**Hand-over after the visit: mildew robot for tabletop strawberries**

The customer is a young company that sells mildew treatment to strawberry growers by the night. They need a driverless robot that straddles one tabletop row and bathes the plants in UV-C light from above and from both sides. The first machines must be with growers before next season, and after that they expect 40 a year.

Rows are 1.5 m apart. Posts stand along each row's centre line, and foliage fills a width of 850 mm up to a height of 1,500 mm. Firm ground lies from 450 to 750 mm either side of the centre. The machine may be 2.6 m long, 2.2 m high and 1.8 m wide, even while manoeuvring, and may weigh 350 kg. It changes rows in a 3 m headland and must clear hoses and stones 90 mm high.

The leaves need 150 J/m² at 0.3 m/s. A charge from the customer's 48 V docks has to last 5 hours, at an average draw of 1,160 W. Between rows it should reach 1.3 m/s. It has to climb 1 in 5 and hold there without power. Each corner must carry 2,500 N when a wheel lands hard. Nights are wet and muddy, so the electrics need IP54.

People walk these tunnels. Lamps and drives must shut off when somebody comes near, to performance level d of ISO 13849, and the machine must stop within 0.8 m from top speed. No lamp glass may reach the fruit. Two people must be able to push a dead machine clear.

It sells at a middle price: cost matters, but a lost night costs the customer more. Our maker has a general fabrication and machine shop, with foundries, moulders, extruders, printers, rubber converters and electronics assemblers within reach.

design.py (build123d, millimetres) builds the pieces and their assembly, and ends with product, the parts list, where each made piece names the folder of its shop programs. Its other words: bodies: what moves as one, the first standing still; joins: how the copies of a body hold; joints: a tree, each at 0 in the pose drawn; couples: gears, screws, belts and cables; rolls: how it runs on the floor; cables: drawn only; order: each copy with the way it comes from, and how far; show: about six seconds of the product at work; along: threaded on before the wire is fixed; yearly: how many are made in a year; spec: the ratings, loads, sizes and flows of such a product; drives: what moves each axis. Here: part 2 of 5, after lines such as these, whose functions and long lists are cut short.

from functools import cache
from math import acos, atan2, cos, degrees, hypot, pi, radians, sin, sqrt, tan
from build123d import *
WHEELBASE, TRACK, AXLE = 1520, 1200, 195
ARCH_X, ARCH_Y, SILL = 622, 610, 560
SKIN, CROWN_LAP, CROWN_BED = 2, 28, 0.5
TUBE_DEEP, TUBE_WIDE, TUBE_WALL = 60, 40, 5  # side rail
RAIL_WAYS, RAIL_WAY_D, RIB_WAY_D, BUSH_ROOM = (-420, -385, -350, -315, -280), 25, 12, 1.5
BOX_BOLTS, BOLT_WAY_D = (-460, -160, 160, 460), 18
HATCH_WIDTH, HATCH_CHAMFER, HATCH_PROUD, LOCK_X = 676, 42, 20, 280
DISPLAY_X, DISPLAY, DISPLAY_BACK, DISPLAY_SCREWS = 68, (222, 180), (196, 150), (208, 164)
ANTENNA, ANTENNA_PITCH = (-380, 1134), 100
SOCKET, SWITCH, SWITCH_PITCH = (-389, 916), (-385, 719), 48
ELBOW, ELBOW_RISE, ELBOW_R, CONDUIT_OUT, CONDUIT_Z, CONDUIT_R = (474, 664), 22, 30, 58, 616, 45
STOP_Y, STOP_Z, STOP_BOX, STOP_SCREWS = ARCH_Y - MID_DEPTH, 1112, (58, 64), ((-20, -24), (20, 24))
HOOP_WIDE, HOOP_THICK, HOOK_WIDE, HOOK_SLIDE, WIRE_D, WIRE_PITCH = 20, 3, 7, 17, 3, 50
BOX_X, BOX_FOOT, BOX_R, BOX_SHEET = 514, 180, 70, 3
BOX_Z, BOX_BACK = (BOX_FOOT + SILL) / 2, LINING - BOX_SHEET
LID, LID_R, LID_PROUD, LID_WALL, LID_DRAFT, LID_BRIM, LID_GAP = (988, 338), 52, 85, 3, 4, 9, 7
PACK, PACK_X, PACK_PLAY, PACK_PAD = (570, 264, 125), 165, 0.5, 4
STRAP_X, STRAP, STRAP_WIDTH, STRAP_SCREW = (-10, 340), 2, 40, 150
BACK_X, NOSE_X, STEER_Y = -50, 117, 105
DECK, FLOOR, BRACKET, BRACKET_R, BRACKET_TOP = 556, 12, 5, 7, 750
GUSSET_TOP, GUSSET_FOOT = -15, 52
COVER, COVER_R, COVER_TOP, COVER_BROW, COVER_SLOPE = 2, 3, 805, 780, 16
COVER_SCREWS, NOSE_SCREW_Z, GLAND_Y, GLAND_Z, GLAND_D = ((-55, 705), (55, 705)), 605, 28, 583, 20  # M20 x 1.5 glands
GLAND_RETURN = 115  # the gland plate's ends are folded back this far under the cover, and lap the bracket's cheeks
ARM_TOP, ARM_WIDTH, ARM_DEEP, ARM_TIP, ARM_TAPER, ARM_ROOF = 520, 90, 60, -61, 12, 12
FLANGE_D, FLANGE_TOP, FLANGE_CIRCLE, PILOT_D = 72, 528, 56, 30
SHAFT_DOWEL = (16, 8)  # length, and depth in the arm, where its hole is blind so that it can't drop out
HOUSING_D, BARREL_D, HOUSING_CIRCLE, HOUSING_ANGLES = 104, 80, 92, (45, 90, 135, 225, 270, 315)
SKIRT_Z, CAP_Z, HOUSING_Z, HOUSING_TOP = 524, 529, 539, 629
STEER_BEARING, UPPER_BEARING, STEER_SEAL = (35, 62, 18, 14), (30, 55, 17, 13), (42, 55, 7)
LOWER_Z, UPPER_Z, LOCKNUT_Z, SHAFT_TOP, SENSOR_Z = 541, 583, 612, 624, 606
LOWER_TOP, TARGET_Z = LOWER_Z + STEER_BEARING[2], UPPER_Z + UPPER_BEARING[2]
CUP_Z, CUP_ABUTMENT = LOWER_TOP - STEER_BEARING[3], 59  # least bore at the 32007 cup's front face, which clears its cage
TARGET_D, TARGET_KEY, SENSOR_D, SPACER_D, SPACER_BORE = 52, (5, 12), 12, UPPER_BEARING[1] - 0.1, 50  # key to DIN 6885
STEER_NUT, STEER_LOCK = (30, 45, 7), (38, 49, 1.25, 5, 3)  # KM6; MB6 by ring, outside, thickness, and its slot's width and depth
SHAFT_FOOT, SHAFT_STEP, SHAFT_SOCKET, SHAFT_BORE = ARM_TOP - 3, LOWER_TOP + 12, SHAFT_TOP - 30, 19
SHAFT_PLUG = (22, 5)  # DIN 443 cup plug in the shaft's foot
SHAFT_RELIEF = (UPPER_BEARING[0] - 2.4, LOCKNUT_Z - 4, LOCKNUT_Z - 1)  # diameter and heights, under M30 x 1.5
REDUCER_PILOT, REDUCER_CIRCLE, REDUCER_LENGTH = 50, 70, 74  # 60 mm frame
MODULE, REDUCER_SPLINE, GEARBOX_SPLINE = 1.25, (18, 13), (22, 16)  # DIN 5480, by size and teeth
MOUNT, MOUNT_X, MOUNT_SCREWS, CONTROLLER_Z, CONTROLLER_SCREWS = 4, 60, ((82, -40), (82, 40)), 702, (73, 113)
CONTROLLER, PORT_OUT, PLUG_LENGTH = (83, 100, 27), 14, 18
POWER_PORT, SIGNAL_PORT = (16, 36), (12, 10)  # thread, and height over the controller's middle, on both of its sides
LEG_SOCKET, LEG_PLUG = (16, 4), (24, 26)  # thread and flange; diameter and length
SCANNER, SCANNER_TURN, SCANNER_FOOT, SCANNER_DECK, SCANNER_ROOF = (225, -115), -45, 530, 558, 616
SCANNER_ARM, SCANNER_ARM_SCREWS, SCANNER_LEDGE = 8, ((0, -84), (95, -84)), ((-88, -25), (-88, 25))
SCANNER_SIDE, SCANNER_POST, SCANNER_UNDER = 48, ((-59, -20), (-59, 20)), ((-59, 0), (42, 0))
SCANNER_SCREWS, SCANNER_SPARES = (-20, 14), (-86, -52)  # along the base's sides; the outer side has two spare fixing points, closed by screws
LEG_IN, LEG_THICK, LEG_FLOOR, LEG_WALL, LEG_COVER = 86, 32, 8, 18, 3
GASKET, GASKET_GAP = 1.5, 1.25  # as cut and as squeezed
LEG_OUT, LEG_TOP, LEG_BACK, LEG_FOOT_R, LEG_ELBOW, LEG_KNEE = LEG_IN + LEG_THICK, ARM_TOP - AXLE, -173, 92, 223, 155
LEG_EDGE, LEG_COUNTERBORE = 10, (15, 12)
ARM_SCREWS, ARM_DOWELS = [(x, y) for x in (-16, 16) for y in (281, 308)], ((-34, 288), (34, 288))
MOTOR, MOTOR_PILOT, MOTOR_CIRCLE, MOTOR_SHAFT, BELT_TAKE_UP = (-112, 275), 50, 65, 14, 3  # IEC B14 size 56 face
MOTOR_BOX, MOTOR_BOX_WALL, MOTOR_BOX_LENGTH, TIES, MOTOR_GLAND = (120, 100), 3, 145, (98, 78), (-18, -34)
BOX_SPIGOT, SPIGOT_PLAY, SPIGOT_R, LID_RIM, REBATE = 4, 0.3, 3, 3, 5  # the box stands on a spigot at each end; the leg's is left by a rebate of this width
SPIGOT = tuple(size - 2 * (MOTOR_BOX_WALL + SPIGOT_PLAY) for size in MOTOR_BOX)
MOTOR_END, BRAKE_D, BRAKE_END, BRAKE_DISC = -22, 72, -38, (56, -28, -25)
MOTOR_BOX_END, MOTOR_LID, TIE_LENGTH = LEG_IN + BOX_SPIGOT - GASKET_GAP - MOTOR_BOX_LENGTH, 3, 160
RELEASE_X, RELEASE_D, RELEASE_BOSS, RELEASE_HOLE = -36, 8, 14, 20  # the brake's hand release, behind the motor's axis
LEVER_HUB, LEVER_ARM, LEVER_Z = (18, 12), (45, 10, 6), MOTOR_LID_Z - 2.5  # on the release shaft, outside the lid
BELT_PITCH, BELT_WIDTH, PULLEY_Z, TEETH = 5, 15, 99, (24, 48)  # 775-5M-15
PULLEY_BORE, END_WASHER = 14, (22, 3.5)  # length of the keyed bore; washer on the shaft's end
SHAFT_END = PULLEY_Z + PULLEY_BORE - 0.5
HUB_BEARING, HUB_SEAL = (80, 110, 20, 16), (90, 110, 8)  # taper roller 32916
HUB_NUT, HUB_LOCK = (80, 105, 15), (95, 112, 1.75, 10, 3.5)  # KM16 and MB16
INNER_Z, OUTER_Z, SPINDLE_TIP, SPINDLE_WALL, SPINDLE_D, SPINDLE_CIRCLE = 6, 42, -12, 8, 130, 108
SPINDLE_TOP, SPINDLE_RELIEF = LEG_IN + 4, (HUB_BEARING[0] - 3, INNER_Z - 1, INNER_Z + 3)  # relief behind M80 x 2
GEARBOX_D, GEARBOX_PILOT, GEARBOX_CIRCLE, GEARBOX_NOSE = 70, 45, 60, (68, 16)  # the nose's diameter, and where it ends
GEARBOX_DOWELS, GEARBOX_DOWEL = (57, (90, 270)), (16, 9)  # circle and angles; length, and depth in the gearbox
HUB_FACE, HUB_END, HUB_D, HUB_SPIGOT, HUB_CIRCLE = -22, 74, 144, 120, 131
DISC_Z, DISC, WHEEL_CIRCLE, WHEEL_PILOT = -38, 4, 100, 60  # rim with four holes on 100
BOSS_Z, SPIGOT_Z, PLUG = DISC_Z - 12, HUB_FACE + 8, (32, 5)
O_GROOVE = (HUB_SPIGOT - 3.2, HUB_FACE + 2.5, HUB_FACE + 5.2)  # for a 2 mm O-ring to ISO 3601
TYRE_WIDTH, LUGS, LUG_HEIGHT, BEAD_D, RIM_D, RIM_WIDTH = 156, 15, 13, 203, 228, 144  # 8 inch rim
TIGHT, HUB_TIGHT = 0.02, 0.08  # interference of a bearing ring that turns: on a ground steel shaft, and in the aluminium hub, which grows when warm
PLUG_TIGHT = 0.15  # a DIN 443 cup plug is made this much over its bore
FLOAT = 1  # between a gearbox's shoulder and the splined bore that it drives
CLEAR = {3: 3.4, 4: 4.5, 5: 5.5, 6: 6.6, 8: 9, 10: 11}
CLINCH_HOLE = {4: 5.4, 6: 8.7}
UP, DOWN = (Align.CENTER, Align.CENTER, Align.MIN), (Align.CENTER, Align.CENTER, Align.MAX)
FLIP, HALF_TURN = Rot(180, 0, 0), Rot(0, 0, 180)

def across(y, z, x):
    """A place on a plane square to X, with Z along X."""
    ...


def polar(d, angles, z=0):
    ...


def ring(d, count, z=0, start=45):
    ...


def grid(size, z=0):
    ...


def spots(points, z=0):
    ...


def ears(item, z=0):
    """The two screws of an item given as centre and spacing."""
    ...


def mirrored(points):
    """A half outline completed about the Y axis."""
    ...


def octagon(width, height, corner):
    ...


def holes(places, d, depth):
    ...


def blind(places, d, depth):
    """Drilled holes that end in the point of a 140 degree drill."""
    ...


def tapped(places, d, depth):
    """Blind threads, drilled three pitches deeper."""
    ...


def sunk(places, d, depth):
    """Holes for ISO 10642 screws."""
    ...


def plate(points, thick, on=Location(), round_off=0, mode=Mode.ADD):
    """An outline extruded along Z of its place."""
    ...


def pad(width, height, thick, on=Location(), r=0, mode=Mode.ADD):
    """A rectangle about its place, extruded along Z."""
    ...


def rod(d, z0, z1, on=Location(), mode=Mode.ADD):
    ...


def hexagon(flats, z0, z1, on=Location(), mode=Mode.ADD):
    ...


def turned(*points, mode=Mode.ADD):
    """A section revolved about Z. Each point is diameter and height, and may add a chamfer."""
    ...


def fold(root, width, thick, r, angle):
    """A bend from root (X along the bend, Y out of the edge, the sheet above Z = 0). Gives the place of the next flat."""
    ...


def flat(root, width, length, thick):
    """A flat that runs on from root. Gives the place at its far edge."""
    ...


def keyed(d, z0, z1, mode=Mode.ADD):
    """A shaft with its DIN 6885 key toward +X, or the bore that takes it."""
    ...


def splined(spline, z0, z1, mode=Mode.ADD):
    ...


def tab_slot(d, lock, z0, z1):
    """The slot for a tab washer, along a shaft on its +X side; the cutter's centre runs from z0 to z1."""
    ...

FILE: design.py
@cache
def make_gland_plate():
    """Y is up and Z forward. Its returns are welded to the floor, and to the cheeks at both edges of the lap: they carry the floor's nose."""
    turn, foot, top = BRACKET + BRACKET_R, DECK + FLOOR, NOSE_SCREW_Z + 9
    reach, height, middle = STEER_Y - BRACKET - turn, top - foot, Pos(0, (foot + top) / 2)
    with BuildPart() as part:
        pad(2 * reach, height, BRACKET, middle)
        for side in (-1, 1):
            root = fold(middle * Rot(0, 0, 90 * side) * Pos(0, reach), height, BRACKET, BRACKET_R, -90)
            flat(root, height, GLAND_RETURN - turn, BRACKET)
        holes([Pos(side * GLAND_Y, GLAND_Z, BRACKET) for side in (-1, 1)], GLAND_D, BRACKET)
        holes([Pos(0, NOSE_SCREW_Z, BRACKET)], 4, BRACKET)
    return part.part


@cache
def make_steering_cover():
    # the seams between roof and cheeks are welded and dressed before coating; drawn as folded
    t, r, turn, slope = COVER, COVER_R, COVER + COVER_R, radians(COVER_SLOPE)
    brow, ridge = turn * tan(pi / 4 - slope / 2), turn * tan(slope / 2)
    run, back = (COVER_TOP - COVER_BROW) / tan(slope), BACK_X + BRACKET
    height = COVER_BROW - brow - DECK
    with BuildPart() as part:
        face = across(0, DECK, NOSE_X - t)
        with BuildSketch(Plane(face)) as front:
            Rectangle(2 * (STEER_Y - turn), height, align=(Align.CENTER, Align.MIN))
            Polygon(*mirrored([(57, 0), (48, 45), (10, 45), (6, 41)]), align=None, mode=Mode.SUBTRACT)
            fillet([v for v in front.vertices() if 40 < v.Y < 46], 5)
        extrude(amount=t)
        holes([across(0, NOSE_SCREW_Z, NOSE_X)], CLEAR[4], t)
        root = fold(face * Pos(0, height), 2 * (STEER_Y - turn), t, r, COVER_SLOPE - 90)
        root = fold(flat(root, 2 * STEER_Y, run / cos(slope) - brow - ridge, t), 2 * STEER_Y, t, r, -COVER_SLOPE)
        root = fold(flat(root, 2 * STEER_Y, NOSE_X - run - ridge - back - turn, t), 2 * (STEER_Y - turn), t, r, -90)
        drop, lip = COVER_TOP - turn - BRACKET_TOP - 1, COVER_TOP - turn - COVER_SCREWS[0][1] + 10
        tongue = COVER_SCREWS[1][0] + 11
        plate(mirrored([(STEER_Y - turn, 0), (STEER_Y - turn, drop), (tongue, drop), (tongue, lip)]), t, root)
        holes([across(y, z, back + t) for y, z in COVER_SCREWS], CLINCH_HOLE[4], t)
        under = t + 0.2
        cheek = [(NOSE_X - turn, DECK), (GUSSET_FOOT + 1, DECK), (GUSSET_TOP + 1, BRACKET_TOP + 1), (back, BRACKET_TOP + 1), (back, COVER_TOP - under),
                 (NOSE_X - run - under * tan(slope / 2), COVER_TOP - under), (NOSE_X - turn, COVER_BROW + turn * tan(slope) - under / cos(slope))]
        for side in (-1, 1):
            root = fold(face * Pos(0, height / 2) * Rot(0, 0, 90 * side) * Pos(0, STEER_Y - turn), height, t, r, -90)
            plate([(side * (z - DECK - height / 2), NOSE_X - turn - x) for x, z in cheek], t, root)
    return part.part


@cache
def make_controller_bracket():
    t, r, width = MOUNT, 5, 100
    with BuildPart() as part:
        root = flat(Pos(MOUNT_SCREWS[0][0] + 9, 0, DECK + FLOOR) * Rot(0, 0, 90), width, MOUNT_SCREWS[0][0] + 9 - MOUNT_X - r - t, t)
        flat(fold(root, width, t, r, 90), width, CONTROLLER_Z + 64 - DECK - FLOOR - r - t, t)
        holes(spots(MOUNT_SCREWS, DECK + FLOOR + t), CLEAR[5], t)
        holes([across(0, CONTROLLER_Z, MOUNT_X + t) * p for p in grid(CONTROLLER_SCREWS)], 4, t)
        holes([across(0, SENSOR_Z, MOUNT_X + t)], 22, t)
    return part.part


@cache
def make_steering_housing():
    """The lower cup bears on its shoulder, and carries the corner's weight; the upper cup slides in its bore."""
    bore, upper, ledge = STEER_BEARING[1], UPPER_BEARING[1], HOUSING_TOP - 4
    with BuildPart() as part:
        turned((bore, HOUSING_Z, 0.5), (HOUSING_D, HOUSING_Z, 0.5), (HOUSING_D, DECK, 0.5), (BARREL_D, DECK), (BARREL_D, HOUSING_TOP, 1),
               (REDUCER_PILOT, HOUSING_TOP), (REDUCER_PILOT, ledge), (upper, ledge), (upper, LOWER_TOP, 0.5), (bore, LOWER_TOP))
        holes(polar(HOUSING_CIRCLE, HOUSING_ANGLES, DECK), CLEAR[6], DECK - HOUSING_Z)
        tapped(ring(REDUCER_CIRCLE, 4, HOUSING_TOP), 5, 14)
        holes([across(0, SENSOR_Z, BARREL_D / 2)], SENSOR_D, 16)
    return part.part


@cache
def make_seal_cap():
    """Its spigot holds the lower cup to its shoulder. Its skirt closes round the shaft's flange, and keeps grit from the seal and fingers from the arm."""
    spigot, seat, skirt = STEER_BEARING[1] - 0.05, CAP_Z + STEER_SEAL[2], FLANGE_D + 2
    with BuildPart() as part:
        turned((STEER_SEAL[1], CAP_Z, 0.5), (skirt, CAP_Z), (skirt, SKIRT_Z, 0.5), (HOUSING_D, SKIRT_Z, 2), (HOUSING_D, HOUSING_Z), (spigot, HOUSING_Z), (spigot, CUP_Z, 0.3),
               (CUP_ABUTMENT, CUP_Z), (CUP_ABUTMENT, HOUSING_Z), (50, HOUSING_Z), (50, seat), (STEER_SEAL[1], seat))
        holes(polar(HOUSING_CIRCLE, HOUSING_ANGLES, HOUSING_Z), 6, HOUSING_Z - SKIRT_Z)
    return part.part


@cache
def make_cup_spacer():
    """Stands between the backs of the two cups; the nut sets the bearings against it."""
    length = UPPER_Z - LOWER_TOP
    with BuildPart() as part:
        turned((SPACER_BORE, 0), (SPACER_D, 0, 0.3), (SPACER_D, length, 0.3), (SPACER_BORE, length))
    return part.part


@cache
def make_steering_shaft():
    """At 90 N m its spline bears 34 MPa. One slot, square to the dowel, takes the target's key and the washer's tab; a cup plug shuts its bore from below."""
    lower, upper, land, pilot = STEER_BEARING[0] + TIGHT, UPPER_BEARING[0], STEER_SEAL[0], PILOT_D - 0.03
    (neck, relief, thread_end), socket, seat = SHAFT_RELIEF, REDUCER_SPLINE[0] - 2 * MODULE, SHAFT_FOOT + SHAFT_PLUG[1]
    with BuildPart() as part:
        turned((pilot, SHAFT_FOOT, 0.5), (pilot, ARM_TOP), (FLANGE_D, ARM_TOP, 0.5), (FLANGE_D, FLANGE_TOP, 0.5), (land, FLANGE_TOP), (land, LOWER_Z, 1),
               (lower, LOWER_Z), (lower, SHAFT_STEP, 1), (upper, SHAFT_STEP), (upper, relief), (neck, relief), (neck, thread_end), (upper, thread_end), (upper, SHAFT_TOP, 1),
               (socket, SHAFT_TOP, 1), (socket, SHAFT_SOCKET), (SHAFT_BORE, SHAFT_SOCKET), (SHAFT_BORE, seat), (SHAFT_PLUG[0], seat), (SHAFT_PLUG[0], SHAFT_FOOT, 0.5))
        splined(REDUCER_SPLINE, SHAFT_SOCKET, SHAFT_TOP, Mode.SUBTRACT)
        tab_slot(upper, STEER_LOCK, TARGET_Z + TARGET_KEY[0] / 2, SHAFT_TOP)
        holes(ring(FLANGE_CIRCLE, 4, FLANGE_TOP), 8, FLANGE_TOP - ARM_TOP)
        holes(polar(FLANGE_CIRCLE, [90], FLANGE_TOP), 6, FLANGE_TOP - ARM_TOP)
    return part.part


@cache
def make_home_target():
    """A steel ring, keyed to the shaft. The edge of its raised half passes the sensor at straight ahead, and checks the encoder's zero."""
    with BuildPart() as part:
        with BuildSketch() as outline:
            Circle(TARGET_D / 2)
            Rectangle(60, 30, align=(Align.CENTER, Align.MAX), mode=Mode.SUBTRACT)
            Circle(21.5)
            fillet([v for v in outline.vertices() if abs(abs(v.X) - 21.5) < 0.01], 3.5)
        extrude(amount=LOCKNUT_Z - TARGET_Z)
        keyed(UPPER_BEARING[0], 0, LOCKNUT_Z - TARGET_Z, Mode.SUBTRACT)
    return part.part


def at_scanner(x, y):
    return tuple((Pos(*SCANNER) * Rot(0, 0, SCANNER_TURN) * Pos(x, y)).position)[:2]


@cache
def make_scanner_arm():
    with BuildPart() as part:
        plate([(-16, -70), (-16, -98), (120, -98), at_scanner(-77, -46), at_scanner(-77, 46), at_scanner(-99, 46), (118, -58), (80, -70)], SCANNER_ARM, round_off=4)
        holes(spots(SCANNER_ARM_SCREWS, SCANNER_ARM), CLEAR[6], SCANNER_ARM)
        holes(spots([at_scanner(*p) for p in SCANNER_LEDGE], SCANNER_ARM), CLEAR[5], SCANNER_ARM)
    return part.part


def scanner_side_screws(along=SCANNER_SCREWS, sides=(-1, 1)):
    return [Pos(x, side * SCANNER_SIDE, SCANNER_FOOT + 14) * Rot(-90 * side, 0, 0) for side in sides for x in along]


def scanner_inserts(roof=0, floor=0):
    return [*spots(SCANNER_POST, SCANNER_ROOF + roof), *[p * FLIP for p in spots(SCANNER_UNDER, SCANNER_FOOT - floor)], *scanner_side_screws(SCANNER_SPARES, [-1])]


@cache
def make_scanner_base():
    ledge = DECK - SCANNER_ARM
    with BuildPart() as part:
        with BuildSketch(Plane.XY.offset(SCANNER_FOOT)) as outline:
            Polygon((-100, -SCANNER_SIDE), (52, -SCANNER_SIDE), (52, SCANNER_SIDE), (-100, SCANNER_SIDE), align=None)
            fillet(outline.vertices().group_by(Axis.X)[-1], 24)
            fillet(outline.vertices().group_by(Axis.X)[0], 6)
            RectangleRounded(62.4, 62.4, 3, mode=Mode.SUBTRACT)
        extrude(amount=SCANNER_DECK - SCANNER_FOOT)
        pad(48, 100, SCANNER_DECK - ledge, Pos(-100, 0, ledge), mode=Mode.SUBTRACT)
        pad(26, 60, SCANNER_ROOF - SCANNER_DECK, Pos(SCANNER_POST[0][0], 0, SCANNER_DECK), 5)
        holes(scanner_side_screws(), CLEAR[5], SCANNER_SIDE - 30)
        holes(spots(SCANNER_LEDGE, ledge), 6, 11)
        holes(scanner_inserts(), 5, 10)
    return part.part


@cache
def make_scanner_roof():
    with BuildPart() as part:
        plate([(-74, -32), (-30, -SCANNER_SIDE), (62, -SCANNER_SIDE), (62, SCANNER_SIDE), (-30, SCANNER_SIDE), (-74, 32)], SKIN, round_off=8)
        holes(spots(SCANNER_POST, SKIN), CLEAR[4], SKIN)
    return part.part


@cache
def make_scanner_floor():
    with BuildPart() as part:
        pad(122, 2 * SCANNER_SIDE, 3, Pos(-9, 0), 24)
        holes(spots(SCANNER_UNDER, 3), CLEAR[4], 3)
    return part.part


# ---------------------------------------------------------------- drive module

@cache
def make_arm():
    """Joins the steering shaft to the leg, which lies toward +Y. Its top is Z = 0."""
    length = LEG_IN - ARM_TIP
    with BuildPart() as part:
        with BuildSketch(Plane.YZ):
            Polygon((ARM_TIP, 0), (ARM_TIP, length * tan(radians(ARM_TAPER)) - ARM_DEEP), (LEG_IN, -ARM_DEEP), (LEG_IN, 0), align=None)
        extrude(amount=ARM_WIDTH / 2, both=True)
        pad(ARM_WIDTH - 16, 110, -ARM_DEEP, Pos(0, 2, -ARM_ROOF), 11, Mode.SUBTRACT)
        turned((0, 0), (PILOT_D + 1, 0), (PILOT_D, -0.5), (PILOT_D, -ARM_ROOF), (0, -ARM_ROOF), mode=Mode.SUBTRACT)
        holes(ring(FLANGE_CIRCLE, 4), CLEAR[8], ARM_ROOF)
        blind(polar(FLANGE_CIRCLE, [90]), 6, SHAFT_DOWEL[1] + 1)
        root = Pos(0, LEG_IN, -LEG_TOP) * Rot(-90, 0, 0)
        tapped([root * Pos(x, -y) for x, y in ARM_SCREWS], 8, 18)
        blind([root * Pos(x, -y) for x, y in ARM_DOWELS], 6, 13)
    return part.part


def leg_corners():
    """The straight part of the leg's outline, from one tangent on the foot round to the other."""
    def tangent(x, y, way):
        angle = atan2(y, x) + way * acos(LEG_FOOT_R / hypot(x, y))
        return LEG_FOOT_R * cos(angle), LEG_FOOT_R * sin(angle)

    nose = ARM_WIDTH / 2
    return [tangent(nose, LEG_KNEE, -1), (nose, LEG_KNEE), (nose, LEG_TOP), (LEG_BACK, LEG_TOP), (LEG_BACK, LEG_ELBOW), tangent(LEG_BACK, LEG_ELBOW, 1)]


def leg_outline(inset=0):
    corners = leg_corners()
    with BuildSketch() as outline:
        with BuildLine():
            Polyline(*corners)
            ThreePointArc(corners[-1], (0, -LEG_FOOT_R), corners[0])
        make_face()
        if inset:
            offset(amount=-inset, kind=Kind.INTERSECTION)
        else:
            fillet([v for v in outline.vertices() if v.Y > LEG_ELBOW - 1], 5)
            fillet([v for v in outline.vertices() if abs(v.Y - LEG_KNEE) < 0.1], 30)
    return outline.sketch


def leg_pocket():
    with BuildSketch() as pocket:
        add(leg_outline(LEG_WALL))
        with Locations((-50, LEG_TOP - ARM_DEEP - 4)):
            Rectangle(ARM_WIDTH + 20, ARM_DEEP + 20, align=(Align.MIN, Align.MIN), mode=Mode.SUBTRACT)
        fillet([v for v in pocket.vertices() if v.Y > LEG_KNEE - 20], 9)
    return pocket.sketch


def leg_screws():
    """Seventeen screws round the belt cover."""
    def row(a, b, count):
        return [(a[0] + (b[0] - a[0]) * k / count, a[1] + (b[1] - a[1]) * k / count) for k in range(count)]

    corners, share = leg_corners(), 1 - LEG_EDGE / LEG_FOOT_R
    nose, back, top = ARM_WIDTH / 2 - LEG_EDGE, LEG_BACK + LEG_EDGE, LEG_TOP - LEG_EDGE
    heel, toe = [(x * share, y * share) for x, y in (corners[-1], corners[0])]
    knee, elbow = (nose, LEG_KNEE - 3), (back, LEG_ELBOW + 2)
    foot = [tuple(p.position)[:2] for p in polar(2 * (LEG_FOOT_R - LEG_EDGE), (262, 315))]
    return [*row(toe, knee, 2), *row(knee, (nose, top), 3), *row((nose, top), (back, top), 3), *row((back, top), elbow, 2), *row(elbow, heel, 4), heel, *foot]


def box_spigot(z):
    """Centres the motor box and its gasket. It rises from z, and ends in a lead-in."""
    with BuildPart(mode=Mode.PRIVATE) as spigot:
        pad(*SPIGOT, BOX_SPIGOT, Pos(0, 0, z), SPIGOT_R)
        chamfer(spigot.edges().group_by(Axis.Z)[-1], 0.5)
    return spigot.part


def leg(hand):
    floor, belt_line = LEG_IN + LEG_FLOOR, degrees(atan2(MOTOR[1], MOTOR[0]))
    with BuildPart() as part:
        with BuildSketch(Plane.XY.offset(LEG_IN)):
            add(leg_outline())
        extrude(amount=LEG_THICK)
        with BuildSketch(Plane.XY.offset(floor)):
            add(leg_pocket())
        extrude(amount=LEG_THICK, mode=Mode.SUBTRACT)
        # the rebate runs out at the leg's back and top, and so drains
        pad(*[size + 3 * REBATE for size in SPIGOT], BOX_SPIGOT, Pos(*MOTOR, LEG_IN) * Pos(-REBATE / 2, REBATE / 2), REBATE, Mode.SUBTRACT)
        add(Pos(*MOTOR, LEG_IN) * FLIP * box_spigot(-BOX_SPIGOT))
        with BuildSketch(Plane.XY.offset(LEG_IN)):
            with Locations(MOTOR):
                SlotCenterToCenter(BELT_TAKE_UP, MOTOR_PILOT + 0.2, rotation=belt_line)
                with Locations(*ring(MOTOR_CIRCLE, 4)):
                    SlotCenterToCenter(BELT_TAKE_UP, CLEAR[5], rotation=belt_line)
        extrude(amount=LEG_FLOOR, mode=Mode.SUBTRACT)
        turned((0, LEG_IN), (HUB_BEARING[0] + 1, LEG_IN), (HUB_BEARING[0], LEG_IN + 0.5), (HUB_BEARING[0], floor), (0, floor), mode=Mode.SUBTRACT)
        holes(ring(SPINDLE_CIRCLE, 6, floor, 0), CLEAR[8], LEG_FLOOR)
        with Locations(*spots(ARM_SCREWS, LEG_OUT)):
            CounterBoreHole(CLEAR[8] / 2, LEG_COUNTERBORE[0] / 2, LEG_COUNTERBORE[1])
        tapped(spots(leg_screws(), LEG_OUT), 4, 10)
        blind([p * FLIP for p in spots(ARM_DOWELS, LEG_IN)], 6, 13)
        tapped([Pos(*MOTOR, LEG_IN) * p * FLIP for p in grid(TIES)], 5, 10)
        if hand > 0:
            mirror(about=Plane.XZ, mode=Mode.REPLACE)
    return part.part


@cache
def make_leg_a():
    return leg(-1)


@cache
def make_leg_b():
    return leg(1)


@cache
def make_leg_cover():
    with BuildPart() as part:
        extrude(leg_outline(), LEG_COVER)
        holes(spots(leg_screws(), LEG_COVER), CLEAR[4], LEG_COVER)
    return part.part


@cache
def make_leg_gasket():
    with BuildPart() as part:
        extrude(leg_outline(), GASKET)
        extrude(leg_pocket(), GASKET, mode=Mode.SUBTRACT)
        holes(spots(leg_screws(), GASKET), CLEAR[4], GASKET)
    return part.part


@cache
def make_motor_gasket():
    with BuildPart() as part:
        pad(*MOTOR_BOX, GASKET, r=4)
        pad(*SPIGOT, GASKET, r=SPIGOT_R, mode=Mode.SUBTRACT)
    return part.part


def motor_box(hand):
    """A length of tube round the motor; the origin is on the motor's axis."""
    with BuildPart() as part:
        with BuildSketch(Plane.XY.offset(MOTOR_BOX_END)):
            RectangleRounded(*MOTOR_BOX, 4)
            RectangleRounded(MOTOR_BOX[0] - 2 * MOTOR_BOX_WALL, MOTOR_BOX[1] - 2 * MOTOR_BOX_WALL, 1, mode=Mode.SUBTRACT)
        extrude(amount=MOTOR_BOX_LENGTH)
        holes([across(*MOTOR_GLAND, MOTOR_BOX[0] / 2)], GLAND_D + 0.5, MOTOR_BOX_WALL)
        if hand > 0:
            mirror(about=Plane.XZ, mode=Mode.REPLACE)
    return part.part


@cache
def make_motor_box_a():
    return motor_box(-1)


@cache
def make_motor_box_b():
    return motor_box(1)


@cache
def make_motor_box_lid():
    """Its spigot is hollowed to a rim, clear of encoder and tie rods."""
    with BuildPart() as part:
        pad(*MOTOR_BOX, MOTOR_LID, r=4)
        add(box_spigot(MOTOR_LID))
        pad(*[size - 2 * LID_RIM for size in SPIGOT], BOX_SPIGOT, Pos(0, 0, MOTOR_LID), 6.5, Mode.SUBTRACT)
        holes(grid(TIES, MOTOR_LID), CLEAR[5], MOTOR_LID)
        holes([Pos(RELEASE_X, 0, MOTOR_LID)], RELEASE_HOLE, MOTOR_LID)
    return part.part


@cache
def make_spindle():
    """Two dowels in its end wall take the gearbox's 143 N m: 2500 N and 89 MPa of shear each, and 60 MPa on their holes. The screws only clamp."""
    d, land, shoulder, room = HUB_BEARING[0], HUB_SEAL[0], OUTER_Z + HUB_BEARING[2], GEARBOX_D + 0.5
    seat, flange, (neck, thread_end, relief) = SPINDLE_TIP + SPINDLE_WALL, HUB_END + 2, SPINDLE_RELIEF
    nose, step = GEARBOX_NOSE[0] + 0.4, GEARBOX_NOSE[1] - 1
    with BuildPart() as part:
        turned((GEARBOX_PILOT, SPINDLE_TIP), (d, SPINDLE_TIP, 1.2), (d, thread_end), (neck, thread_end), (neck, relief), (d, relief), (d, shoulder), (land, shoulder, 1),
               (land, flange), (SPINDLE_D, flange, 0.5), (SPINDLE_D, LEG_IN, 0.5), (d - 0.03, LEG_IN), (d - 0.03, SPINDLE_TOP, 0.5), (room, SPINDLE_TOP, 0.5),
               (room, step), (nose, step), (nose, seat), (GEARBOX_PILOT, seat))
        tab_slot(d, HUB_LOCK, SPINDLE_TIP, INNER_Z)
        holes(ring(SPINDLE_CIRCLE, 6, LEG_IN, 0), 8, LEG_IN - flange)
        sunk([p * FLIP for p in ring(GEARBOX_CIRCLE, 4, SPINDLE_TIP)], 5, SPINDLE_WALL)
        holes(polar(*GEARBOX_DOWELS, seat), 6, SPINDLE_WALL)
    return part.part

@cache
def make_hub():
    """Its register runs on past the nut, so that a KM16 socket goes in."""
    bore, shoulder, mouth = HUB_BEARING[1] - HUB_TIGHT, INNER_Z + HUB_BEARING[2], INNER_Z + 2
    with BuildPart() as part:
        turned((HUB_SPIGOT, HUB_FACE, 1), (HUB_D, HUB_FACE, 0.5), (HUB_D, 4), (124, 14), (124, HUB_END, 1), (bore, HUB_END, 1), (bore, OUTER_Z), (103, OUTER_Z),
               (103, shoulder), (bore, shoulder), (bore, mouth, 1), (HUB_SPIGOT, mouth))
        tapped([p * FLIP for p in ring(HUB_CIRCLE, 8, HUB_FACE, 22.5)], 5, 15)
    return part.part


@cache
def make_wheel_flange():
    """At 150 N m its spline bears 37 MPa."""
    spigot, pilot, recess, (groove, near, far) = HUB_SPIGOT - 0.05, WHEEL_PILOT - 0.1, BOSS_Z + PLUG[1], O_GROOVE
    bore = GEARBOX_SPLINE[0] - 2 * MODULE
    with BuildPart() as part:
        turned((PLUG[0], BOSS_Z), (pilot, BOSS_Z, 1.5), (pilot, DISC_Z), (HUB_D, DISC_Z, 0.5), (HUB_D, HUB_FACE), (spigot, HUB_FACE),
               (spigot, near), (groove, near), (groove, far), (spigot, far), (spigot, SPIGOT_Z, 0.8), (bore, SPIGOT_Z, 1), (bore, recess), (PLUG[0], recess))
        splined(GEARBOX_SPLINE, recess, SPIGOT_Z, Mode.SUBTRACT)
        tapped([p * FLIP for p in ring(WHEEL_CIRCLE, 4, DISC_Z)], 10, 16.5)
        sunk([p * FLIP for p in ring(HUB_CIRCLE, 8, DISC_Z, 22.5)], 5, HUB_FACE - DISC_Z)
    return part.part


# ---------------------------------------------------------------- standard parts

KEY_SIZE = {3: 2.5, 4: 3, 5: 4, 6: 5, 8: 6, 10: 8}
FLATS = {5: 8, 8: 13, 10: 16}


def shank(d, length):
    turned((0, 0), (0, -length), (d, -length, min(0.12 * d, 0.6)), (d, 0))


@cache
def button_screw(d, length):
    """ISO 7380."""
    head, high = {3: 5.7, 4: 7.6, 5: 9.5, 6: 10.5, 8: 14}[d], 0.55 * d
    with BuildPart() as part:
        shank(d, length)
        turned((0, 0), (head, 0), (head, 0.15 * high), (0.9 * head, 0.4 * high), (0.45 * head, high), (0, high))
        hexagon(KEY_SIZE[d] * 0.8, 0.35 * high, high, mode=Mode.SUBTRACT)
    return part.part


@cache
def cap_screw(d, length):
    """ISO 4762."""
    head = {4: 7, 5: 8.5, 6: 10, 8: 13, 10: 16}[d]
    with BuildPart() as part:
        shank(d, length)
        turned((0, 0), (head, 0), (head, d, 0.09 * d), (0, d))
        hexagon(KEY_SIZE[d], 0.45 * d, d, mode=Mode.SUBTRACT)
    return part.part


@cache
def sunk_screw(d, length):
    """ISO 10642."""
    with BuildPart() as part:
        turned((0, 0), (0, -length), (d, -length, 0.1 * d), (d, -0.62 * d), (2.24 * d, 0))
        hexagon(KEY_SIZE[d] * 0.8, -0.44 * d, 0, mode=Mode.SUBTRACT)
    return part.part


@cache
def set_screw(d, length):
    """ISO 4026."""
    with BuildPart() as part:
        shank(d, length)
        hexagon(d / 2, -d / 2, 0, mode=Mode.SUBTRACT)
    return part.part


@cache
def make_guard_stud():
    """A flat-headed shoulder screw; the hoop's hook slides under its head."""
    shoulder = HOOP_THICK + 0.5
    with BuildPart() as part:
        shank(4, 6)
        turned((0, 0), (6, 0), (6, shoulder), (12, shoulder, 0.5), (12, shoulder + 2.5, 0.5), (0, shoulder + 2.5))
        hexagon(2.5, shoulder, shoulder + 2.5, mode=Mode.SUBTRACT)
    return part.part


@cache
def make_target_key():
    """DIN 6885 A, lying along Y."""
    width, length = TARGET_KEY
    with BuildPart() as part:
        with BuildSketch():
            SlotOverall(length, width, rotation=90)
        extrude(amount=width)
    return part.part


@cache
def hex_bolt(d, length):
    """ISO 4017."""
    with BuildPart() as part:
        shank(d, length)
        hexagon(FLATS[d], 0, 0.64 * d)
    return part.part


@cache
def lock_nut(d):
    """ISO 7040."""
    with BuildPart() as part:
        hexagon(FLATS[d], 0, 0.84 * d)
        turned((0, 0.84 * d), (1.5 * d, 0.84 * d), (1.3 * d, 1.14 * d), (0, 1.14 * d))
        rod(d, 0, 2 * d, mode=Mode.SUBTRACT)
    return part.part


@cache
def make_dome_nut():
    """DIN 1587 M5."""
    with BuildPart() as part:
        hexagon(FLATS[5], 0, 4)
        rod(7.6, 4, 6.2)
        with Locations((0, 0, 6.2)):
            Sphere(3.8)
        rod(5, 0, 6, mode=Mode.SUBTRACT)
    return part.part


@cache
def annulus(bore, d, high):
    with BuildPart() as part:
        turned((bore, 0), (d, 0), (d, high), (bore, high))
    return part.part


def washer(d):
    """ISO 7089."""
    return annulus(*{4: (4.3, 9, 0.8), 5: (5.3, 10, 1), 8: (8.4, 16, 1.6), 10: (10.5, 20, 2)}[d])


@cache
def clinch_nut(d):
    body, high = {4: (7.9, 2), 6: (11, 4)}[d]
    with BuildPart() as part:
        turned((d, -0.9), (CLINCH_HOLE[d], -0.9), (CLINCH_HOLE[d], 0), (body, 0), (body, high), (d, high))
    return part.part


@cache
def insert(d, length):
    with BuildPart() as part:
        turned((d, -length), (d + 1, -length), (d + 1, 0), (d, 0))
    return part.part


@cache
def dowel(length):
    """ISO 2338, 6 mm."""
    with BuildPart() as part:
        turned((0, 0), (6, 0, 0.6), (6, length, 0.6), (0, length))
    return part.part


@cache
def make_tie_rod():
    with BuildPart() as part:
        shank(5, TIE_LENGTH)
    return part.part


@cache
def panel_nut(d, flats, high=5):
    with BuildPart() as part:
        hexagon(flats, 0, high)
        rod(d, 0, high, mode=Mode.SUBTRACT)
    return part.part


@cache
def ring_nut(bore, d, high):
    """A slotted bearing nut to DIN 981."""
    with BuildPart() as part:
        turned((bore, 0), (d - 6, 0), (d, 3), (d, high, 0.5), (bore, high))
        with PolarLocations(d / 2, 4):
            Box(5, 6, 3 * high, mode=Mode.SUBTRACT)
    return part.part


@cache
def tab_washer(nut_size, lock):
    """DIN 5406. Its inner tab lies in the shaft's slot, and one tooth is bent into a slot of the nut."""
    (bore, nut_d, _), (rim, d, thick, tab, depth) = nut_size, lock
    with BuildPart() as part:
        with BuildSketch():
            Circle(rim / 2)
            with PolarLocations(0, 12, 360 / 13, 360 * 12 / 13):
                Rectangle(d / 2, 5, align=(Align.MIN, Align.CENTER))
            Rectangle(nut_d / 2 - 2.4 + thick, 5, align=(Align.MIN, Align.CENTER))
            Circle(bore / 2 + 0.1, mode=Mode.SUBTRACT)
            with Locations((bore / 2 - depth + 0.3, 0)):
                Rectangle(depth, tab - 0.4, align=(Align.MIN, Align.CENTER))
        extrude(amount=thick)
        pad(thick, 5, 5, Pos(nut_d / 2 - 2.4 + thick / 2, 0))
    return part.part


@cache
def cone(bore, d, width, cup_width):
    """The inner ring of a taper roller bearing with its rollers; its thick end is on Z = 0."""
    with BuildPart() as part:
        turned((bore, 0, 0.6), (bore + 10, 0), (bore + 10, 1.5), (d - 7.5, 1.5), (d - 13.1, width - 1), (bore + 6, width - 1), (bore + 6, width), (bore, width, 0.5))
    return part.part


@cache
def cup(bore, d, width, cup_width):
    """The outer ring, where it lies on that cone: narrower, with its thick end at the bearing's full width."""
    face = width - cup_width
    mouth = d - 7.4 - 5.6 * (face - 1.5) / (width - 2.5)
    with BuildPart() as part:
        turned((mouth, face), (d, face, 0.3), (d, width, 0.6), (d - 13, width), (d - 13, width - 1))
    return part.part


@cache
def lip_seal(bore, d, width):
    """DIN 3760, its closed face on Z = 0."""
    with BuildPart() as part:
        turned((bore + 2, 0), (d, 0, 0.4), (d, width), (d - 3, width), (d - 3, 2), (bore + 4, 2), (bore + 4, width - 1), (bore, width - 1), (bore, width - 2), (bore + 2, 2))
    return part.part


@cache
def make_o_ring():
    with BuildPart() as part:
        Torus(HUB_SPIGOT / 2 - 1, 1)
    return part.part


@cache
def cup_plug(d, high):
    """DIN 443, its closed face on Z = 0."""
    with BuildPart() as part:
        turned((0, 0), (d + PLUG_TIGHT, 0, 0.5), (d + PLUG_TIGHT, high, 0.3), (d - 2, high), (d - 2, 1), (0, 1))
    return part.part


@cache
def grommet(d, thick, bore, lip):
    with BuildPart() as part:
        turned((bore, -1.5), (d + lip, -1.5), (d + lip, 0), (d, 0), (d, thick), (d + 5, thick), (d + 5, thick + 1.5), (bore, thick + 1.5))
    return part.part


@cache
def make_rail_plug():
    with BuildPart() as part:
        add(grommet(BOLT_WAY_D, TUBE_WALL, BOLT_WAY_D - 4, 2))
        rod(BOLT_WAY_D, TUBE_WALL, TUBE_WALL + 1.5)
    return part.part


@cache
def bush(d, wall_thick, tube):
    """A flanged cable bush that lines the way through a tube; its slit end snaps behind the far wall."""
    length, barb, bore = tube + 4, tube + 0.05, d - 2 * wall_thick
    with BuildPart() as part:
        turned((bore, -length), (d - 0.6, -length), (d + 0.8, -barb), (d - 0.1, -barb), (d - 0.1, 0), (d + 4, 0), (d + 4, 1.5), (bore, 1.5, 0.8))
        for turn in (0, 90):
            pad(d + 2, 2, 20, Pos(0, 0, -length) * Rot(0, 0, turn), mode=Mode.SUBTRACT)
    return part.part


@cache
def spacer(d, flats, length):
    """A hexagon spacer with a stud of 1.5 diameters and a thread of two."""
    with BuildPart() as part:
        hexagon(flats, 0, length)
        rod(d, -1.5 * d, 0)
        rod(d, length - 2 * d, length, mode=Mode.SUBTRACT)
    return part.part


@cache
def make_pulley_washer():
    d, thick = END_WASHER
    with BuildPart() as part:
        turned((0, 0), (d, 0), (d, thick, 0.5), (0, thick))
        sunk([Pos(0, 0, thick)], 5, thick)
    return part.part


# ---------------------------------------------------------------- bought drive parts

@cache
def make_tyre():
    crown, side, bead = AXLE - LUG_HEIGHT, TYRE_WIDTH / 2, RIM_WIDTH / 2 - 4

    def section(shoulder, foot):
        with BuildSketch(Plane.XZ) as area:
            with BuildLine():
                Spline(*shoulder, (foot, 0), *[(r, -z) for r, z in shoulder[::-1]])
                Line(shoulder[0], (shoulder[0][0], -shoulder[0][1]))
            make_face()
        return area.sketch

    with BuildPart() as lug:
        revolve(section([(152, side - 2), (176, side - 2), (188, 60), (193.5, 30)], AXLE), Axis.Z)
        plate([(-8, -7), (9, -7), (52, 38), (80, side + 2), (56, side + 2), (34, 42)], 90, Plane.YZ.offset(110).location, mode=Mode.INTERSECT)
    with BuildPart() as part:
        revolve(section([(RIM_D / 2 + 1, bead), (140, side), (165, side - 5), (177, 52)], crown), Axis.Z)
        turned((BEAD_D, -bead), (RIM_D + 4, -bead), (RIM_D + 4, bead), (BEAD_D, bead))
        add([Rot(0, 0, 180 * k / LUGS - 90) * Rot(180 * (k % 2), 0, 0) * (lug.part if k % 2 == 0 else mirror(lug.part, Plane.XZ, mode=Mode.PRIVATE)) for k in range(2 * LUGS)])
        revolve(section([(RIM_D / 2 + 1, bead - 10), (140, side - 7), (160, side - 11), (170, 48)], crown - 7), Axis.Z, mode=Mode.SUBTRACT)
        rod(RIM_D + 4, 10 - bead, bead - 10, mode=Mode.SUBTRACT)
    return part.part


@cache
def make_rim():
    edge, bead, well, face = RIM_WIDTH / 2, RIM_WIDTH / 2 - 4, 180, DISC_Z - DISC
    with BuildPart() as part:
        turned((RIM_D, bead), (BEAD_D, bead), (BEAD_D, 48), (well, 36), (well, -36), (BEAD_D, -48), (BEAD_D, -bead), (RIM_D, -bead), (RIM_D, -edge, 1.5), (BEAD_D - 5, -edge, 2),
               (BEAD_D - 5, -50), (well - 5, face), (WHEEL_PILOT, face), (WHEEL_PILOT, DISC_Z), (well - 5, DISC_Z), (well - 5, 38), (BEAD_D - 5, 50), (BEAD_D - 5, edge, 2), (RIM_D, edge, 1.5))
        holes(ring(WHEEL_CIRCLE, 4, DISC_Z), CLEAR[10], DISC)
        rod(9, 0, 26, Pos(93, 0, -42) * Rot(0, -140, 0))
    return part.part


@cache
def make_gearbox_case():
    face, back, (nose, step) = SPINDLE_TIP + SPINDLE_WALL, LEG_IN, GEARBOX_NOSE
    with BuildPart() as part:
        turned((25.1, face - 6), (GEARBOX_PILOT - 0.04, face - 6, 0.5), (GEARBOX_PILOT - 0.04, face), (nose, face, 0.5), (nose, step), (GEARBOX_D, step),
               (GEARBOX_D, back, 1), (40, back), (40, back + 10, 1), (17.1, back + 10), (17.1, 78), (58, 78), (58, 14), (25.1, 14))
        holes([p * FLIP for p in ring(GEARBOX_CIRCLE, 4, face)], 5, 11)
        holes([p * FLIP for p in polar(*GEARBOX_DOWELS, face)], 6, GEARBOX_DOWEL[1])
    return part.part


@cache
def make_gearbox_output():
    with BuildPart() as part:
        turned((0, SPIGOT_Z + FLOAT), (25, SPIGOT_Z + FLOAT), (25, 14.1), (56, 14.1), (56, 65.5), (17.5, 65.5), (17.5, 44), (0, 44))
        splined(GEARBOX_SPLINE, DISC_Z - 6, SPIGOT_Z + FLOAT)
    return part.part


def pulley_seat():
    """A keyed shaft end with its DIN 332 thread."""
    keyed(MOTOR_SHAFT, PULLEY_Z, SHAFT_END)
    holes([Pos(0, 0, SHAFT_END)], 5, 10)


@cache
def make_gearbox_input():
    with BuildPart() as part:
        turned((0, 44.5), (17, 44.5), (17, 66), (34, 66), (34, 77.9), (17, 77.9), (17, PULLEY_Z), (0, PULLEY_Z))
        pulley_seat()
    return part.part


@cache
def make_drive_stator():
    with BuildPart() as part:
        turned((17.1, LEG_IN + 3), (MOTOR_PILOT, LEG_IN + 3, 0.5), (MOTOR_PILOT, LEG_IN), (80, LEG_IN, 1), (80, MOTOR_END, 1), (10.1, MOTOR_END), (10.1, -10), (42, -10), (42, 70), (17.1, 70))
        holes(ring(MOTOR_CIRCLE, 4, LEG_IN), 5, 10)
    return part.part


@cache
def make_drive_rotor():
    with BuildPart() as part:
        turned((0, MOTOR_END), (10, MOTOR_END), (10, -9.9), (41, -9.9), (41, 69.9), (17, 69.9), (17, PULLEY_Z), (0, PULLEY_Z))
        flatted_shaft(10, BRAKE_END - 9, MOTOR_END)
        pulley_seat()
    return part.part


@cache
def make_drive_brake():
    """Its springs clamp the disc whenever its coil has no current; drawn released."""
    d, z0, z1 = BRAKE_DISC
    with BuildPart() as part:
        turned((14, MOTOR_END), (BRAKE_D, MOTOR_END), (BRAKE_D, BRAKE_END, 1), (14, BRAKE_END), (14, z0 - 0.1), (d + 2, z0 - 0.1), (d + 2, z1 + 0.1), (14, z1 + 0.1))
        rod(RELEASE_BOSS, BRAKE_END, MOTOR_END, Pos(RELEASE_X, 0))
        rod(RELEASE_D + 0.1, BRAKE_END, z1, Pos(RELEASE_X, 0), Mode.SUBTRACT)
    return part.part


@cache
def make_release_shaft():
    """A quarter turn of its cam, inside the brake, lifts the armature; the brake's springs hold it in a notch at either end."""
    with BuildPart() as part:
        rod(RELEASE_D, LEVER_Z, BRAKE_DISC[2])
        flatted_shaft(RELEASE_D, LEVER_Z - LEVER_HUB[1], LEVER_Z)
    return part.part


@cache
def make_release_seal():
    """Its membrane grips the release shaft, and follows it when the motor is shifted to tension the belt."""
    neck, middle = RELEASE_HOLE - 4, MOTOR_LID / 2
    with BuildPart() as part:
        add(grommet(RELEASE_HOLE, MOTOR_LID, neck, 5))
        turned((RELEASE_D - 0.8, 0), (RELEASE_D + 2, 0), (RELEASE_D + 2, middle - 0.4), (neck, middle - 0.4), (neck, middle + 0.4), (RELEASE_D + 2, middle + 0.4),
               (RELEASE_D + 2, MOTOR_LID), (RELEASE_D - 0.8, MOTOR_LID))
    return part.part


LEVER_SCREW = across(0, -LEVER_HUB[1] / 2, LEVER_HUB[0] / 2)


@cache
def make_release_lever():
    """Its hub hangs under Z = 0, with the set screw toward +X and the arm opposite."""
    (d, high), (reach, width, thick) = LEVER_HUB, LEVER_ARM
    with BuildPart() as part:
        turned((0, 0), (d, 0, 0.5), (d, -high, 0.5), (0, -high))
        pad(reach, width, thick, Pos(-reach / 2, 0, -high), 4)
        turned((0, 0), (RELEASE_D + 1, 0), (RELEASE_D, -0.5), (RELEASE_D, -high), (0, -high), mode=Mode.SUBTRACT)
        holes([LEVER_SCREW], 4, d / 2)
    return part.part


@cache
def make_brake_disc():
    d, z0, z1 = BRAKE_DISC
    with BuildPart() as part:
        rod(d, z0, z1)
        flatted_shaft(10, z0, z1, Mode.SUBTRACT)
    return part.part


@cache
def make_drive_encoder():
    with BuildPart() as part:
        turned((10.4, BRAKE_END), (56, BRAKE_END), (56, BRAKE_END - 15, 2), (0, BRAKE_END - 15), (0, BRAKE_END - 11), (10.4, BRAKE_END - 11))
    return part.part


def tip_radius(teeth):
    return teeth * BELT_PITCH / 2 / pi - 0.57  # HTD 5M


@cache
def pulley(teeth, flanged):
    r, width = tip_radius(teeth), BELT_WIDTH + 3.5
    with BuildPart() as part:
        with BuildSketch():
            Circle(r)
            with PolarLocations(r - 0.55, teeth):
                Circle(1.6, mode=Mode.SUBTRACT)
        extrude(amount=width)
        if flanged:
            rod(2 * r + 6, 0, 1)
            rod(2 * r + 6, width - 1, width)
        else:
            turned((30, 8), (2 * r - 14, 8), (2 * r - 14, width), (30, width), mode=Mode.SUBTRACT)
        keyed(MOTOR_SHAFT, 0, width, Mode.SUBTRACT)
        rod(END_WASHER[0] + 1, PULLEY_BORE, width, mode=Mode.SUBTRACT)
    return part.part


@cache
def make_belt():
    """The large pulley is at the origin and the small one on +X."""
    # drawn without its teeth
    span = hypot(*MOTOR)
    lean = acos((tip_radius(TEETH[1]) - tip_radius(TEETH[0])) / span)
    with BuildPart() as part:
        for back, mode in ((1.8, Mode.ADD), (0, Mode.SUBTRACT)):
            small, large = (tip_radius(t) + back for t in TEETH)
            a, b = (large * cos(lean), large * sin(lean)), (span + small * cos(lean), small * sin(lean))
            with BuildSketch():
                with BuildLine():
                    ThreePointArc(a, (-large, 0), (a[0], -a[1]))
                    Line((a[0], -a[1]), (b[0], -b[1]))
                    ThreePointArc((b[0], -b[1]), (span + small, 0), b)
                    Line(b, a)
                make_face()
            extrude(amount=BELT_WIDTH, dir=(0, 0, 1), mode=mode)
    return part.part


@cache
def make_reducer_case():
    top = REDUCER_LENGTH
    with BuildPart() as part:
        rod(REDUCER_PILOT - 0.03, -4, 0)
        pad(62, 62, 8, r=6)
        rod(58, 8, top - 12)
        pad(60, 60, 12, Pos(0, 0, top - 12) * Rot(0, 0, 45), 6)
        turned((0, -4), (20.1, -4), (20.1, 12), (46, 12), (46, 52), (22.1, 52), (22.1, top - 3), (40, top - 3), (40, top), (0, top), mode=Mode.SUBTRACT)
        holes(ring(REDUCER_CIRCLE, 4, 8), CLEAR[5], 8)
        holes(ring(REDUCER_CIRCLE, 4, top, 0), 4, 12)
    return part.part


@cache
def make_reducer_output():
    shoulder = SHAFT_TOP + FLOAT - HOUSING_TOP
    with BuildPart() as part:
        turned((0, shoulder), (20, shoulder), (20, 12.1), (44, 12.1), (44, 43.5), (14.5, 43.5), (14.5, 28), (0, 28))
        splined(REDUCER_SPLINE, shoulder - 30, shoulder)
    return part.part


def flatted_shaft(d, z0, z1, mode=Mode.ADD):
    """A motor's shaft with its flat, or the bore that takes it."""
    with BuildSketch(Plane.XY.offset(z0)) as section:
        Circle(d / 2)
        with Locations((d / 2 + 0.5, 0)):
            Rectangle(2, d, mode=Mode.SUBTRACT)
    extrude(section.sketch, z1 - z0, mode=mode)


@cache
def make_reducer_input():
    with BuildPart() as part:
        turned((0, 28.5), (14, 28.5), (14, 44), (30, 44), (30, 51.9), (22, 51.9), (22, REDUCER_LENGTH - 4), (0, REDUCER_LENGTH - 4))
        flatted_shaft(8, REDUCER_LENGTH - 21, REDUCER_LENGTH, Mode.SUBTRACT)
    return part.part


@cache
def make_steering_stator():
    with BuildPart() as part:
        rod(39.96, -2.5, 0)
        pad(60, 60, 7, Rot(0, 0, 45), 6)
        rod(58, 7, 68)
        turned((0, -2.5), (8.1, -2.5), (8.1, 12), (30, 12), (30, 58), (8.1, 58), (8.1, 68), (0, 68), mode=Mode.SUBTRACT)
        holes(ring(REDUCER_CIRCLE, 4, 7, 0), CLEAR[4], 7)
    return part.part


@cache
def make_steering_rotor():
    with BuildPart() as part:
        turned((0, -3), (8, -3), (8, 12.1), (29, 12.1), (29, 57.9), (8, 57.9), (8, 78), (0, 78))
        flatted_shaft(8, -20, -3)
    return part.part


@cache
def make_steering_encoder():
    with BuildPart() as part:
        turned((8.4, 68), (44, 68), (44, 85, 2), (0, 85), (0, 80), (8.4, 80))
    return part.part


def controller_ports(port):
    """A socket on each side of the controller, Z outward."""
    return [Pos(side * CONTROLLER[0] / 2, port[1], PORT_OUT) * Rot(0, 90 * side, 0) for side in (-1, 1)]


@cache
def make_controller():
    with BuildPart() as part:
        pad(CONTROLLER[0], 123, 3, r=3)
        pad(*CONTROLLER, r=3)
        for side in (-1, 1):
            pad(62, 11, 24, Pos(0, side * 55), 1)
        holes(grid(CONTROLLER_SCREWS, 3), CLEAR[4], 3)
        for port in (POWER_PORT, SIGNAL_PORT):
            holes(controller_ports(port), port[0], 9)
    return part.part


@cache
def round_plug(screw, d, length):
    """A keyed plug, whose knurled ring screws into its socket."""
    with BuildPart() as part:
        turned((0, -7), (screw, -7, 0.5), (screw, 0), (d, 0, 0.5), (d, 0.6 * length, 1), (d - 4, 0.6 * length), (d - 6, length), (0, length))
    return part.part


@cache
def make_home_sensor():
    with BuildPart() as part:
        turned((0, 0), (12, 0, 0.5), (12, 39), (10, 39), (10, 45, 1), (0, 45))
        hexagon(17, 13, 17)
    return part.part


# ---------------------------------------------------------------- bought fittings

@cache
def make_cable_gland():
    with BuildPart() as part:
        turned((11.4, -9), (20, -9, 0.5), (20, 0), (22, 0), (22, 20), (17, 27), (11.4, 27))
        for z0, z1 in ((0, 4), (8, 17)):
            hexagon(24, z0, z1)
        rod(11.4, -9, 27, mode=Mode.SUBTRACT)
    return part.part


@cache
def make_service_socket():
    with BuildPart() as part:
        turned((0, -12), (20, -12, 0.5), (20, 0), (25, 0), (25, 7, 1.5), (12, 7), (12, -2), (0, -2))
    return part.part


@cache
def make_leg_socket():
    screw, flange = LEG_SOCKET
    with BuildPart() as part:
        turned((0, -12), (GLAND_D, -12, 0.5), (GLAND_D, 0), (25, 0), (25, flange, 0.5), (screw, flange), (screw, flange - 8), (0, flange - 8))
    return part.part


@cache
def make_scanner_plug():
    with BuildPart() as part:
        turned((0, 0), (12, 0, 0.5), (12, 7), (20, 7, 1), (20, 19, 1), (15, 19), (11, 32), (0, 32))
    return part.part


@cache
def make_conduit_fitting():
    with BuildPart() as part:
        hexagon(33, 0, 6)
        turned((21, -12), (25, -12, 0.5), (25, 0), (32, 0), (32, 10), (37, 10, 1), (37, 30, 2), (21, 30))
        rod(21, -12, 30, mode=Mode.SUBTRACT)
        rod(28.2, 14, 30, mode=Mode.SUBTRACT)
    return part.part


@cache
def make_blanking_plug():
    with BuildPart() as part:
        turned((0, -12), (25, -12, 0.5), (25, 0), (31, 0), (31, 4, 1.5), (0, 4))
        pad(20, 2.5, 3, Pos(0, 0, 2), mode=Mode.SUBTRACT)
    return part.part


@cache
def make_conduit_elbow():
    rise, mouth = CONDUIT_OUT - ELBOW_R, Pos(ELBOW_R, 0, CONDUIT_OUT) * Rot(0, 90, 0)
    with BuildPart() as part:
        turned((21, -12), (25, -12, 0.5), (25, 0), (40, 0), (40, 6, 2), (30, 6), (30, rise), (21, rise))
        with BuildSketch(Plane.XY.offset(rise)):
            Circle(15)
            Circle(10.5, mode=Mode.SUBTRACT)
        revolve(axis=Axis((ELBOW_R, 0, rise), (0, 1, 0)), revolution_arc=90)
        rod(33, 0, 8, mouth)
        rod(39, 8, 28, mouth)
        rod(21, 0, 12, mouth, Mode.SUBTRACT)
        rod(28.2, 12, 28, mouth, Mode.SUBTRACT)
    return part.part


def conduit_corners():
    """From the elbow's mouth to the steering module, about the elbow's axis."""
    rise, drop, run = radians(ELBOW_RISE), CONDUIT_Z - ELBOW[1], WHEELBASE / 2 + BACK_X - 14 - ELBOW[0]
    return [(r * cos(rise), r * sin(rise)) for r in (ELBOW_R + 12, 98)] + [(run - 52, drop), (run, drop)]


@cache
def make_conduit():
    with BuildPart() as part:
        with BuildLine() as line:
            FilletPolyline(*conduit_corners(), radius=CONDUIT_R)
        path, count = Wire(line.edges()), 80
        for wall_in, mode in ((0, Mode.ADD), (0.6, Mode.SUBTRACT)):
            rings = [Face(Wire.make_circle((12.5 if k % 2 else 14) - wall_in)) for k in range(count + 1)]
            loft([Plane(path @ (k / count), (0, 0, 1), path % (k / count)) * face for k, face in enumerate(rings)], ruled=True, mode=mode)
    return part.part


@cache
def make_hatch_lock():
    with BuildPart() as part:
        turned((0, -HATCH_PROUD - 8), (6, -HATCH_PROUD - 8, 0.6), (6, -HATCH_PROUD), (10, -HATCH_PROUD), (10, 0), (28, 0), (28, 5, 2.5), (17, 5), (17, 1.5), (0, 1.5))
        pad(8, 8, 5, Rot(0, 0, 30))
    return part.part


@cache
def hatch_seal(height):
    # 25 high as sold; drawn as squeezed
    with BuildPart() as part:
        for inset, mode in ((5, Mode.ADD), (15, Mode.SUBTRACT)):
            plate(octagon(HATCH_WIDTH - 2 * inset, height - 2 * inset, HATCH_CHAMFER - 0.6 * inset), HATCH_PROUD - SKIN, mode=mode)
    return part.part


@cache
def make_box_seal():
    """A bead of sealant, laid through the window into the corner between a battery box and the skin."""
    # a fillet, drawn square
    half, bead = SILL - BOX_Z, 5
    with BuildPart() as part:
        for inset, mode in ((BOX_SHEET, Mode.ADD), (BOX_SHEET + bead, Mode.SUBTRACT)):
            with BuildSketch(Plane.XY.offset(TUBE_DEEP - bead)) as outline:
                Rectangle(2 * (BOX_X - inset), 2 * (half - inset))
                fillet(outline.vertices().group_by(Axis.Y)[0], BOX_R - inset)
            extrude(amount=bead, mode=mode)
    return part.part


@cache
def make_rail_seal():
    """A bead of sealant in the groove between a battery box and its rail, and across both ends: with the box seal it rings the cable ways."""
    # a fillet, drawn square
    half, bead, fold_r = SILL - BOX_Z, 5, BOX_SHEET + 4
    with BuildPart() as part:
        pad(2 * (BOX_X + bead), bead, TUBE_DEEP, Pos(0, half - bead / 2))
        pad(2 * BOX_X, bead, TUBE_DEEP, Pos(0, half - bead / 2, BOX_SHEET), mode=Mode.SUBTRACT)
        with Locations((0, half - fold_r, fold_r)):
            Cylinder(fold_r, 2 * (BOX_X - BOX_SHEET), rotation=(0, 90, 0), mode=Mode.SUBTRACT)
    return part.part


@cache
def make_pack_pad():
    # 6 thick as sold; drawn as squeezed
    with BuildPart() as part:
        pad(STRAP_WIDTH, PACK[1] - 30, PACK_PAD, Pos(0, 0, PACK[2]))
    return part.part


@cache
def make_lid_seal():
    """An edge trim with a hollow sponge bead. It pushes with 0.06 N/mm, which bows the lid's long edges by 0.6 of the 4 mm squeeze."""
    # the bead is 11 high as sold; drawn as squeezed to 7
    brim = LID_GAP + LID_WALL
    with BuildPart() as part:
        for outer, inner, z0, z1, mode in ((LID_BRIM + 4, 1, 0, brim + 2, Mode.ADD), (LID_BRIM, 0, LID_GAP, brim, Mode.SUBTRACT), (LID_BRIM + 2.5, 2.5, 1.5, LID_GAP - 2, Mode.SUBTRACT)):
            with BuildSketch(Plane.XY.offset(z0)):
                RectangleRounded(LID[0] + 2 * outer, LID[1] + 2 * outer, LID_R + outer)
                RectangleRounded(LID[0] + 2 * inner, LID[1] + 2 * inner, LID_R + inner, mode=Mode.SUBTRACT)
            extrude(amount=z1 - z0, mode=mode)
    return part.part


@cache
def make_display():
    with BuildPart() as part:
        pad(*DISPLAY, 10, r=9)
        chamfer(part.edges().group_by(Axis.Z)[-1], 1.5)
        pad(*DISPLAY_BACK, -36, r=4)
        pad(162, 120, 4, Pos(0, 0, 6), mode=Mode.SUBTRACT)
        holes([p * FLIP for p in grid(DISPLAY_SCREWS)], 4, 7.5)
    return part.part


@cache
def make_display_glass():
    with BuildPart() as part:
        pad(160, 118, 2, Pos(0, 0, 6))
    return part.part


@cache
def make_button_body():
    with BuildPart() as part:
        turned((0, -34), (20, -34), (20, -14), (22, -14), (22, 0), (37, 0), (37, 6, 2), (23.2, 6), (23.2, 2), (0, 2))
    return part.part


@cache
def make_button_cap():
    with BuildPart() as part:
        turned((0, 2), (23, 2), (23, 7, 1), (0, 7))
    return part.part


@cache
def make_selector():
    with BuildPart() as part:
        turned((0, -34), (20, -34), (20, -14), (22, -14), (22, 0), (29, 0), (29, 9, 2), (0, 9))
        pad(6, 24, 20, Rot(0, 0, 30), 2)
    return part.part


@cache
def make_antenna():
    with BuildPart() as part:
        with BuildSketch():
            SlotOverall(150, 44, rotation=90)
        extrude(amount=20)
        fillet(part.edges().group_by(Axis.Z)[-1], 10)
        rod(12, -10, 0)
        holes([Pos(0, side * ANTENNA_PITCH / 2) * FLIP for side in (-1, 1)], 4, 10)
    return part.part


@cache
def make_charge_socket():
    with BuildPart() as part:
        turned((0, -20), (32, -20, 1), (32, 0), (58, 0), (58, 6, 1.5), (48, 6), (48, 26, 3), (12, 26), (12, 32, 2), (0, 32))
        with Locations((0, 0, 8)):
            with PolarLocations(26, 12):
                Cylinder(3.5, 20, align=UP, mode=Mode.SUBTRACT)
    return part.part


@cache
def make_switch_body():
    with BuildPart() as part:
        pad(58, 46, -34, r=3)
        holes(ears((0, 0, SWITCH_PITCH)), 4, 12)
        pad(6, 6, -14, mode=Mode.SUBTRACT)
    return part.part


@cache
def make_switch_handle():
    with BuildPart() as part:
        pad(62, 60, 9, r=5)
        rod(36, 9, 14)
        pad(11, 46, 32, r=4)
        pad(6, 6, -16)
        with Locations(*ears((0, 0, SWITCH_PITCH), 9)):
            CounterBoreHole(CLEAR[4] / 2, 4.3, 4)
    return part.part


@cache
def make_stop_base():
    """Its two screws lie in shafts outside the sealed room."""
    with BuildPart() as part:
        pad(*STOP_BOX, 29, r=4)
        pad(STOP_BOX[0] - 5, STOP_BOX[1] - 5, 25, Pos(0, 0, 4), 2, Mode.SUBTRACT)
        for place in spots(STOP_SCREWS):
            pad(15, 13.5, 29, place, 3)
        holes(spots(STOP_SCREWS, 29), 8.6, 25)
        holes(spots(STOP_SCREWS, 4), CLEAR[4], 4)
        holes([Pos(0, 0, 4)], RIB_WAY_D + BUSH_ROOM, 4)
    return part.part
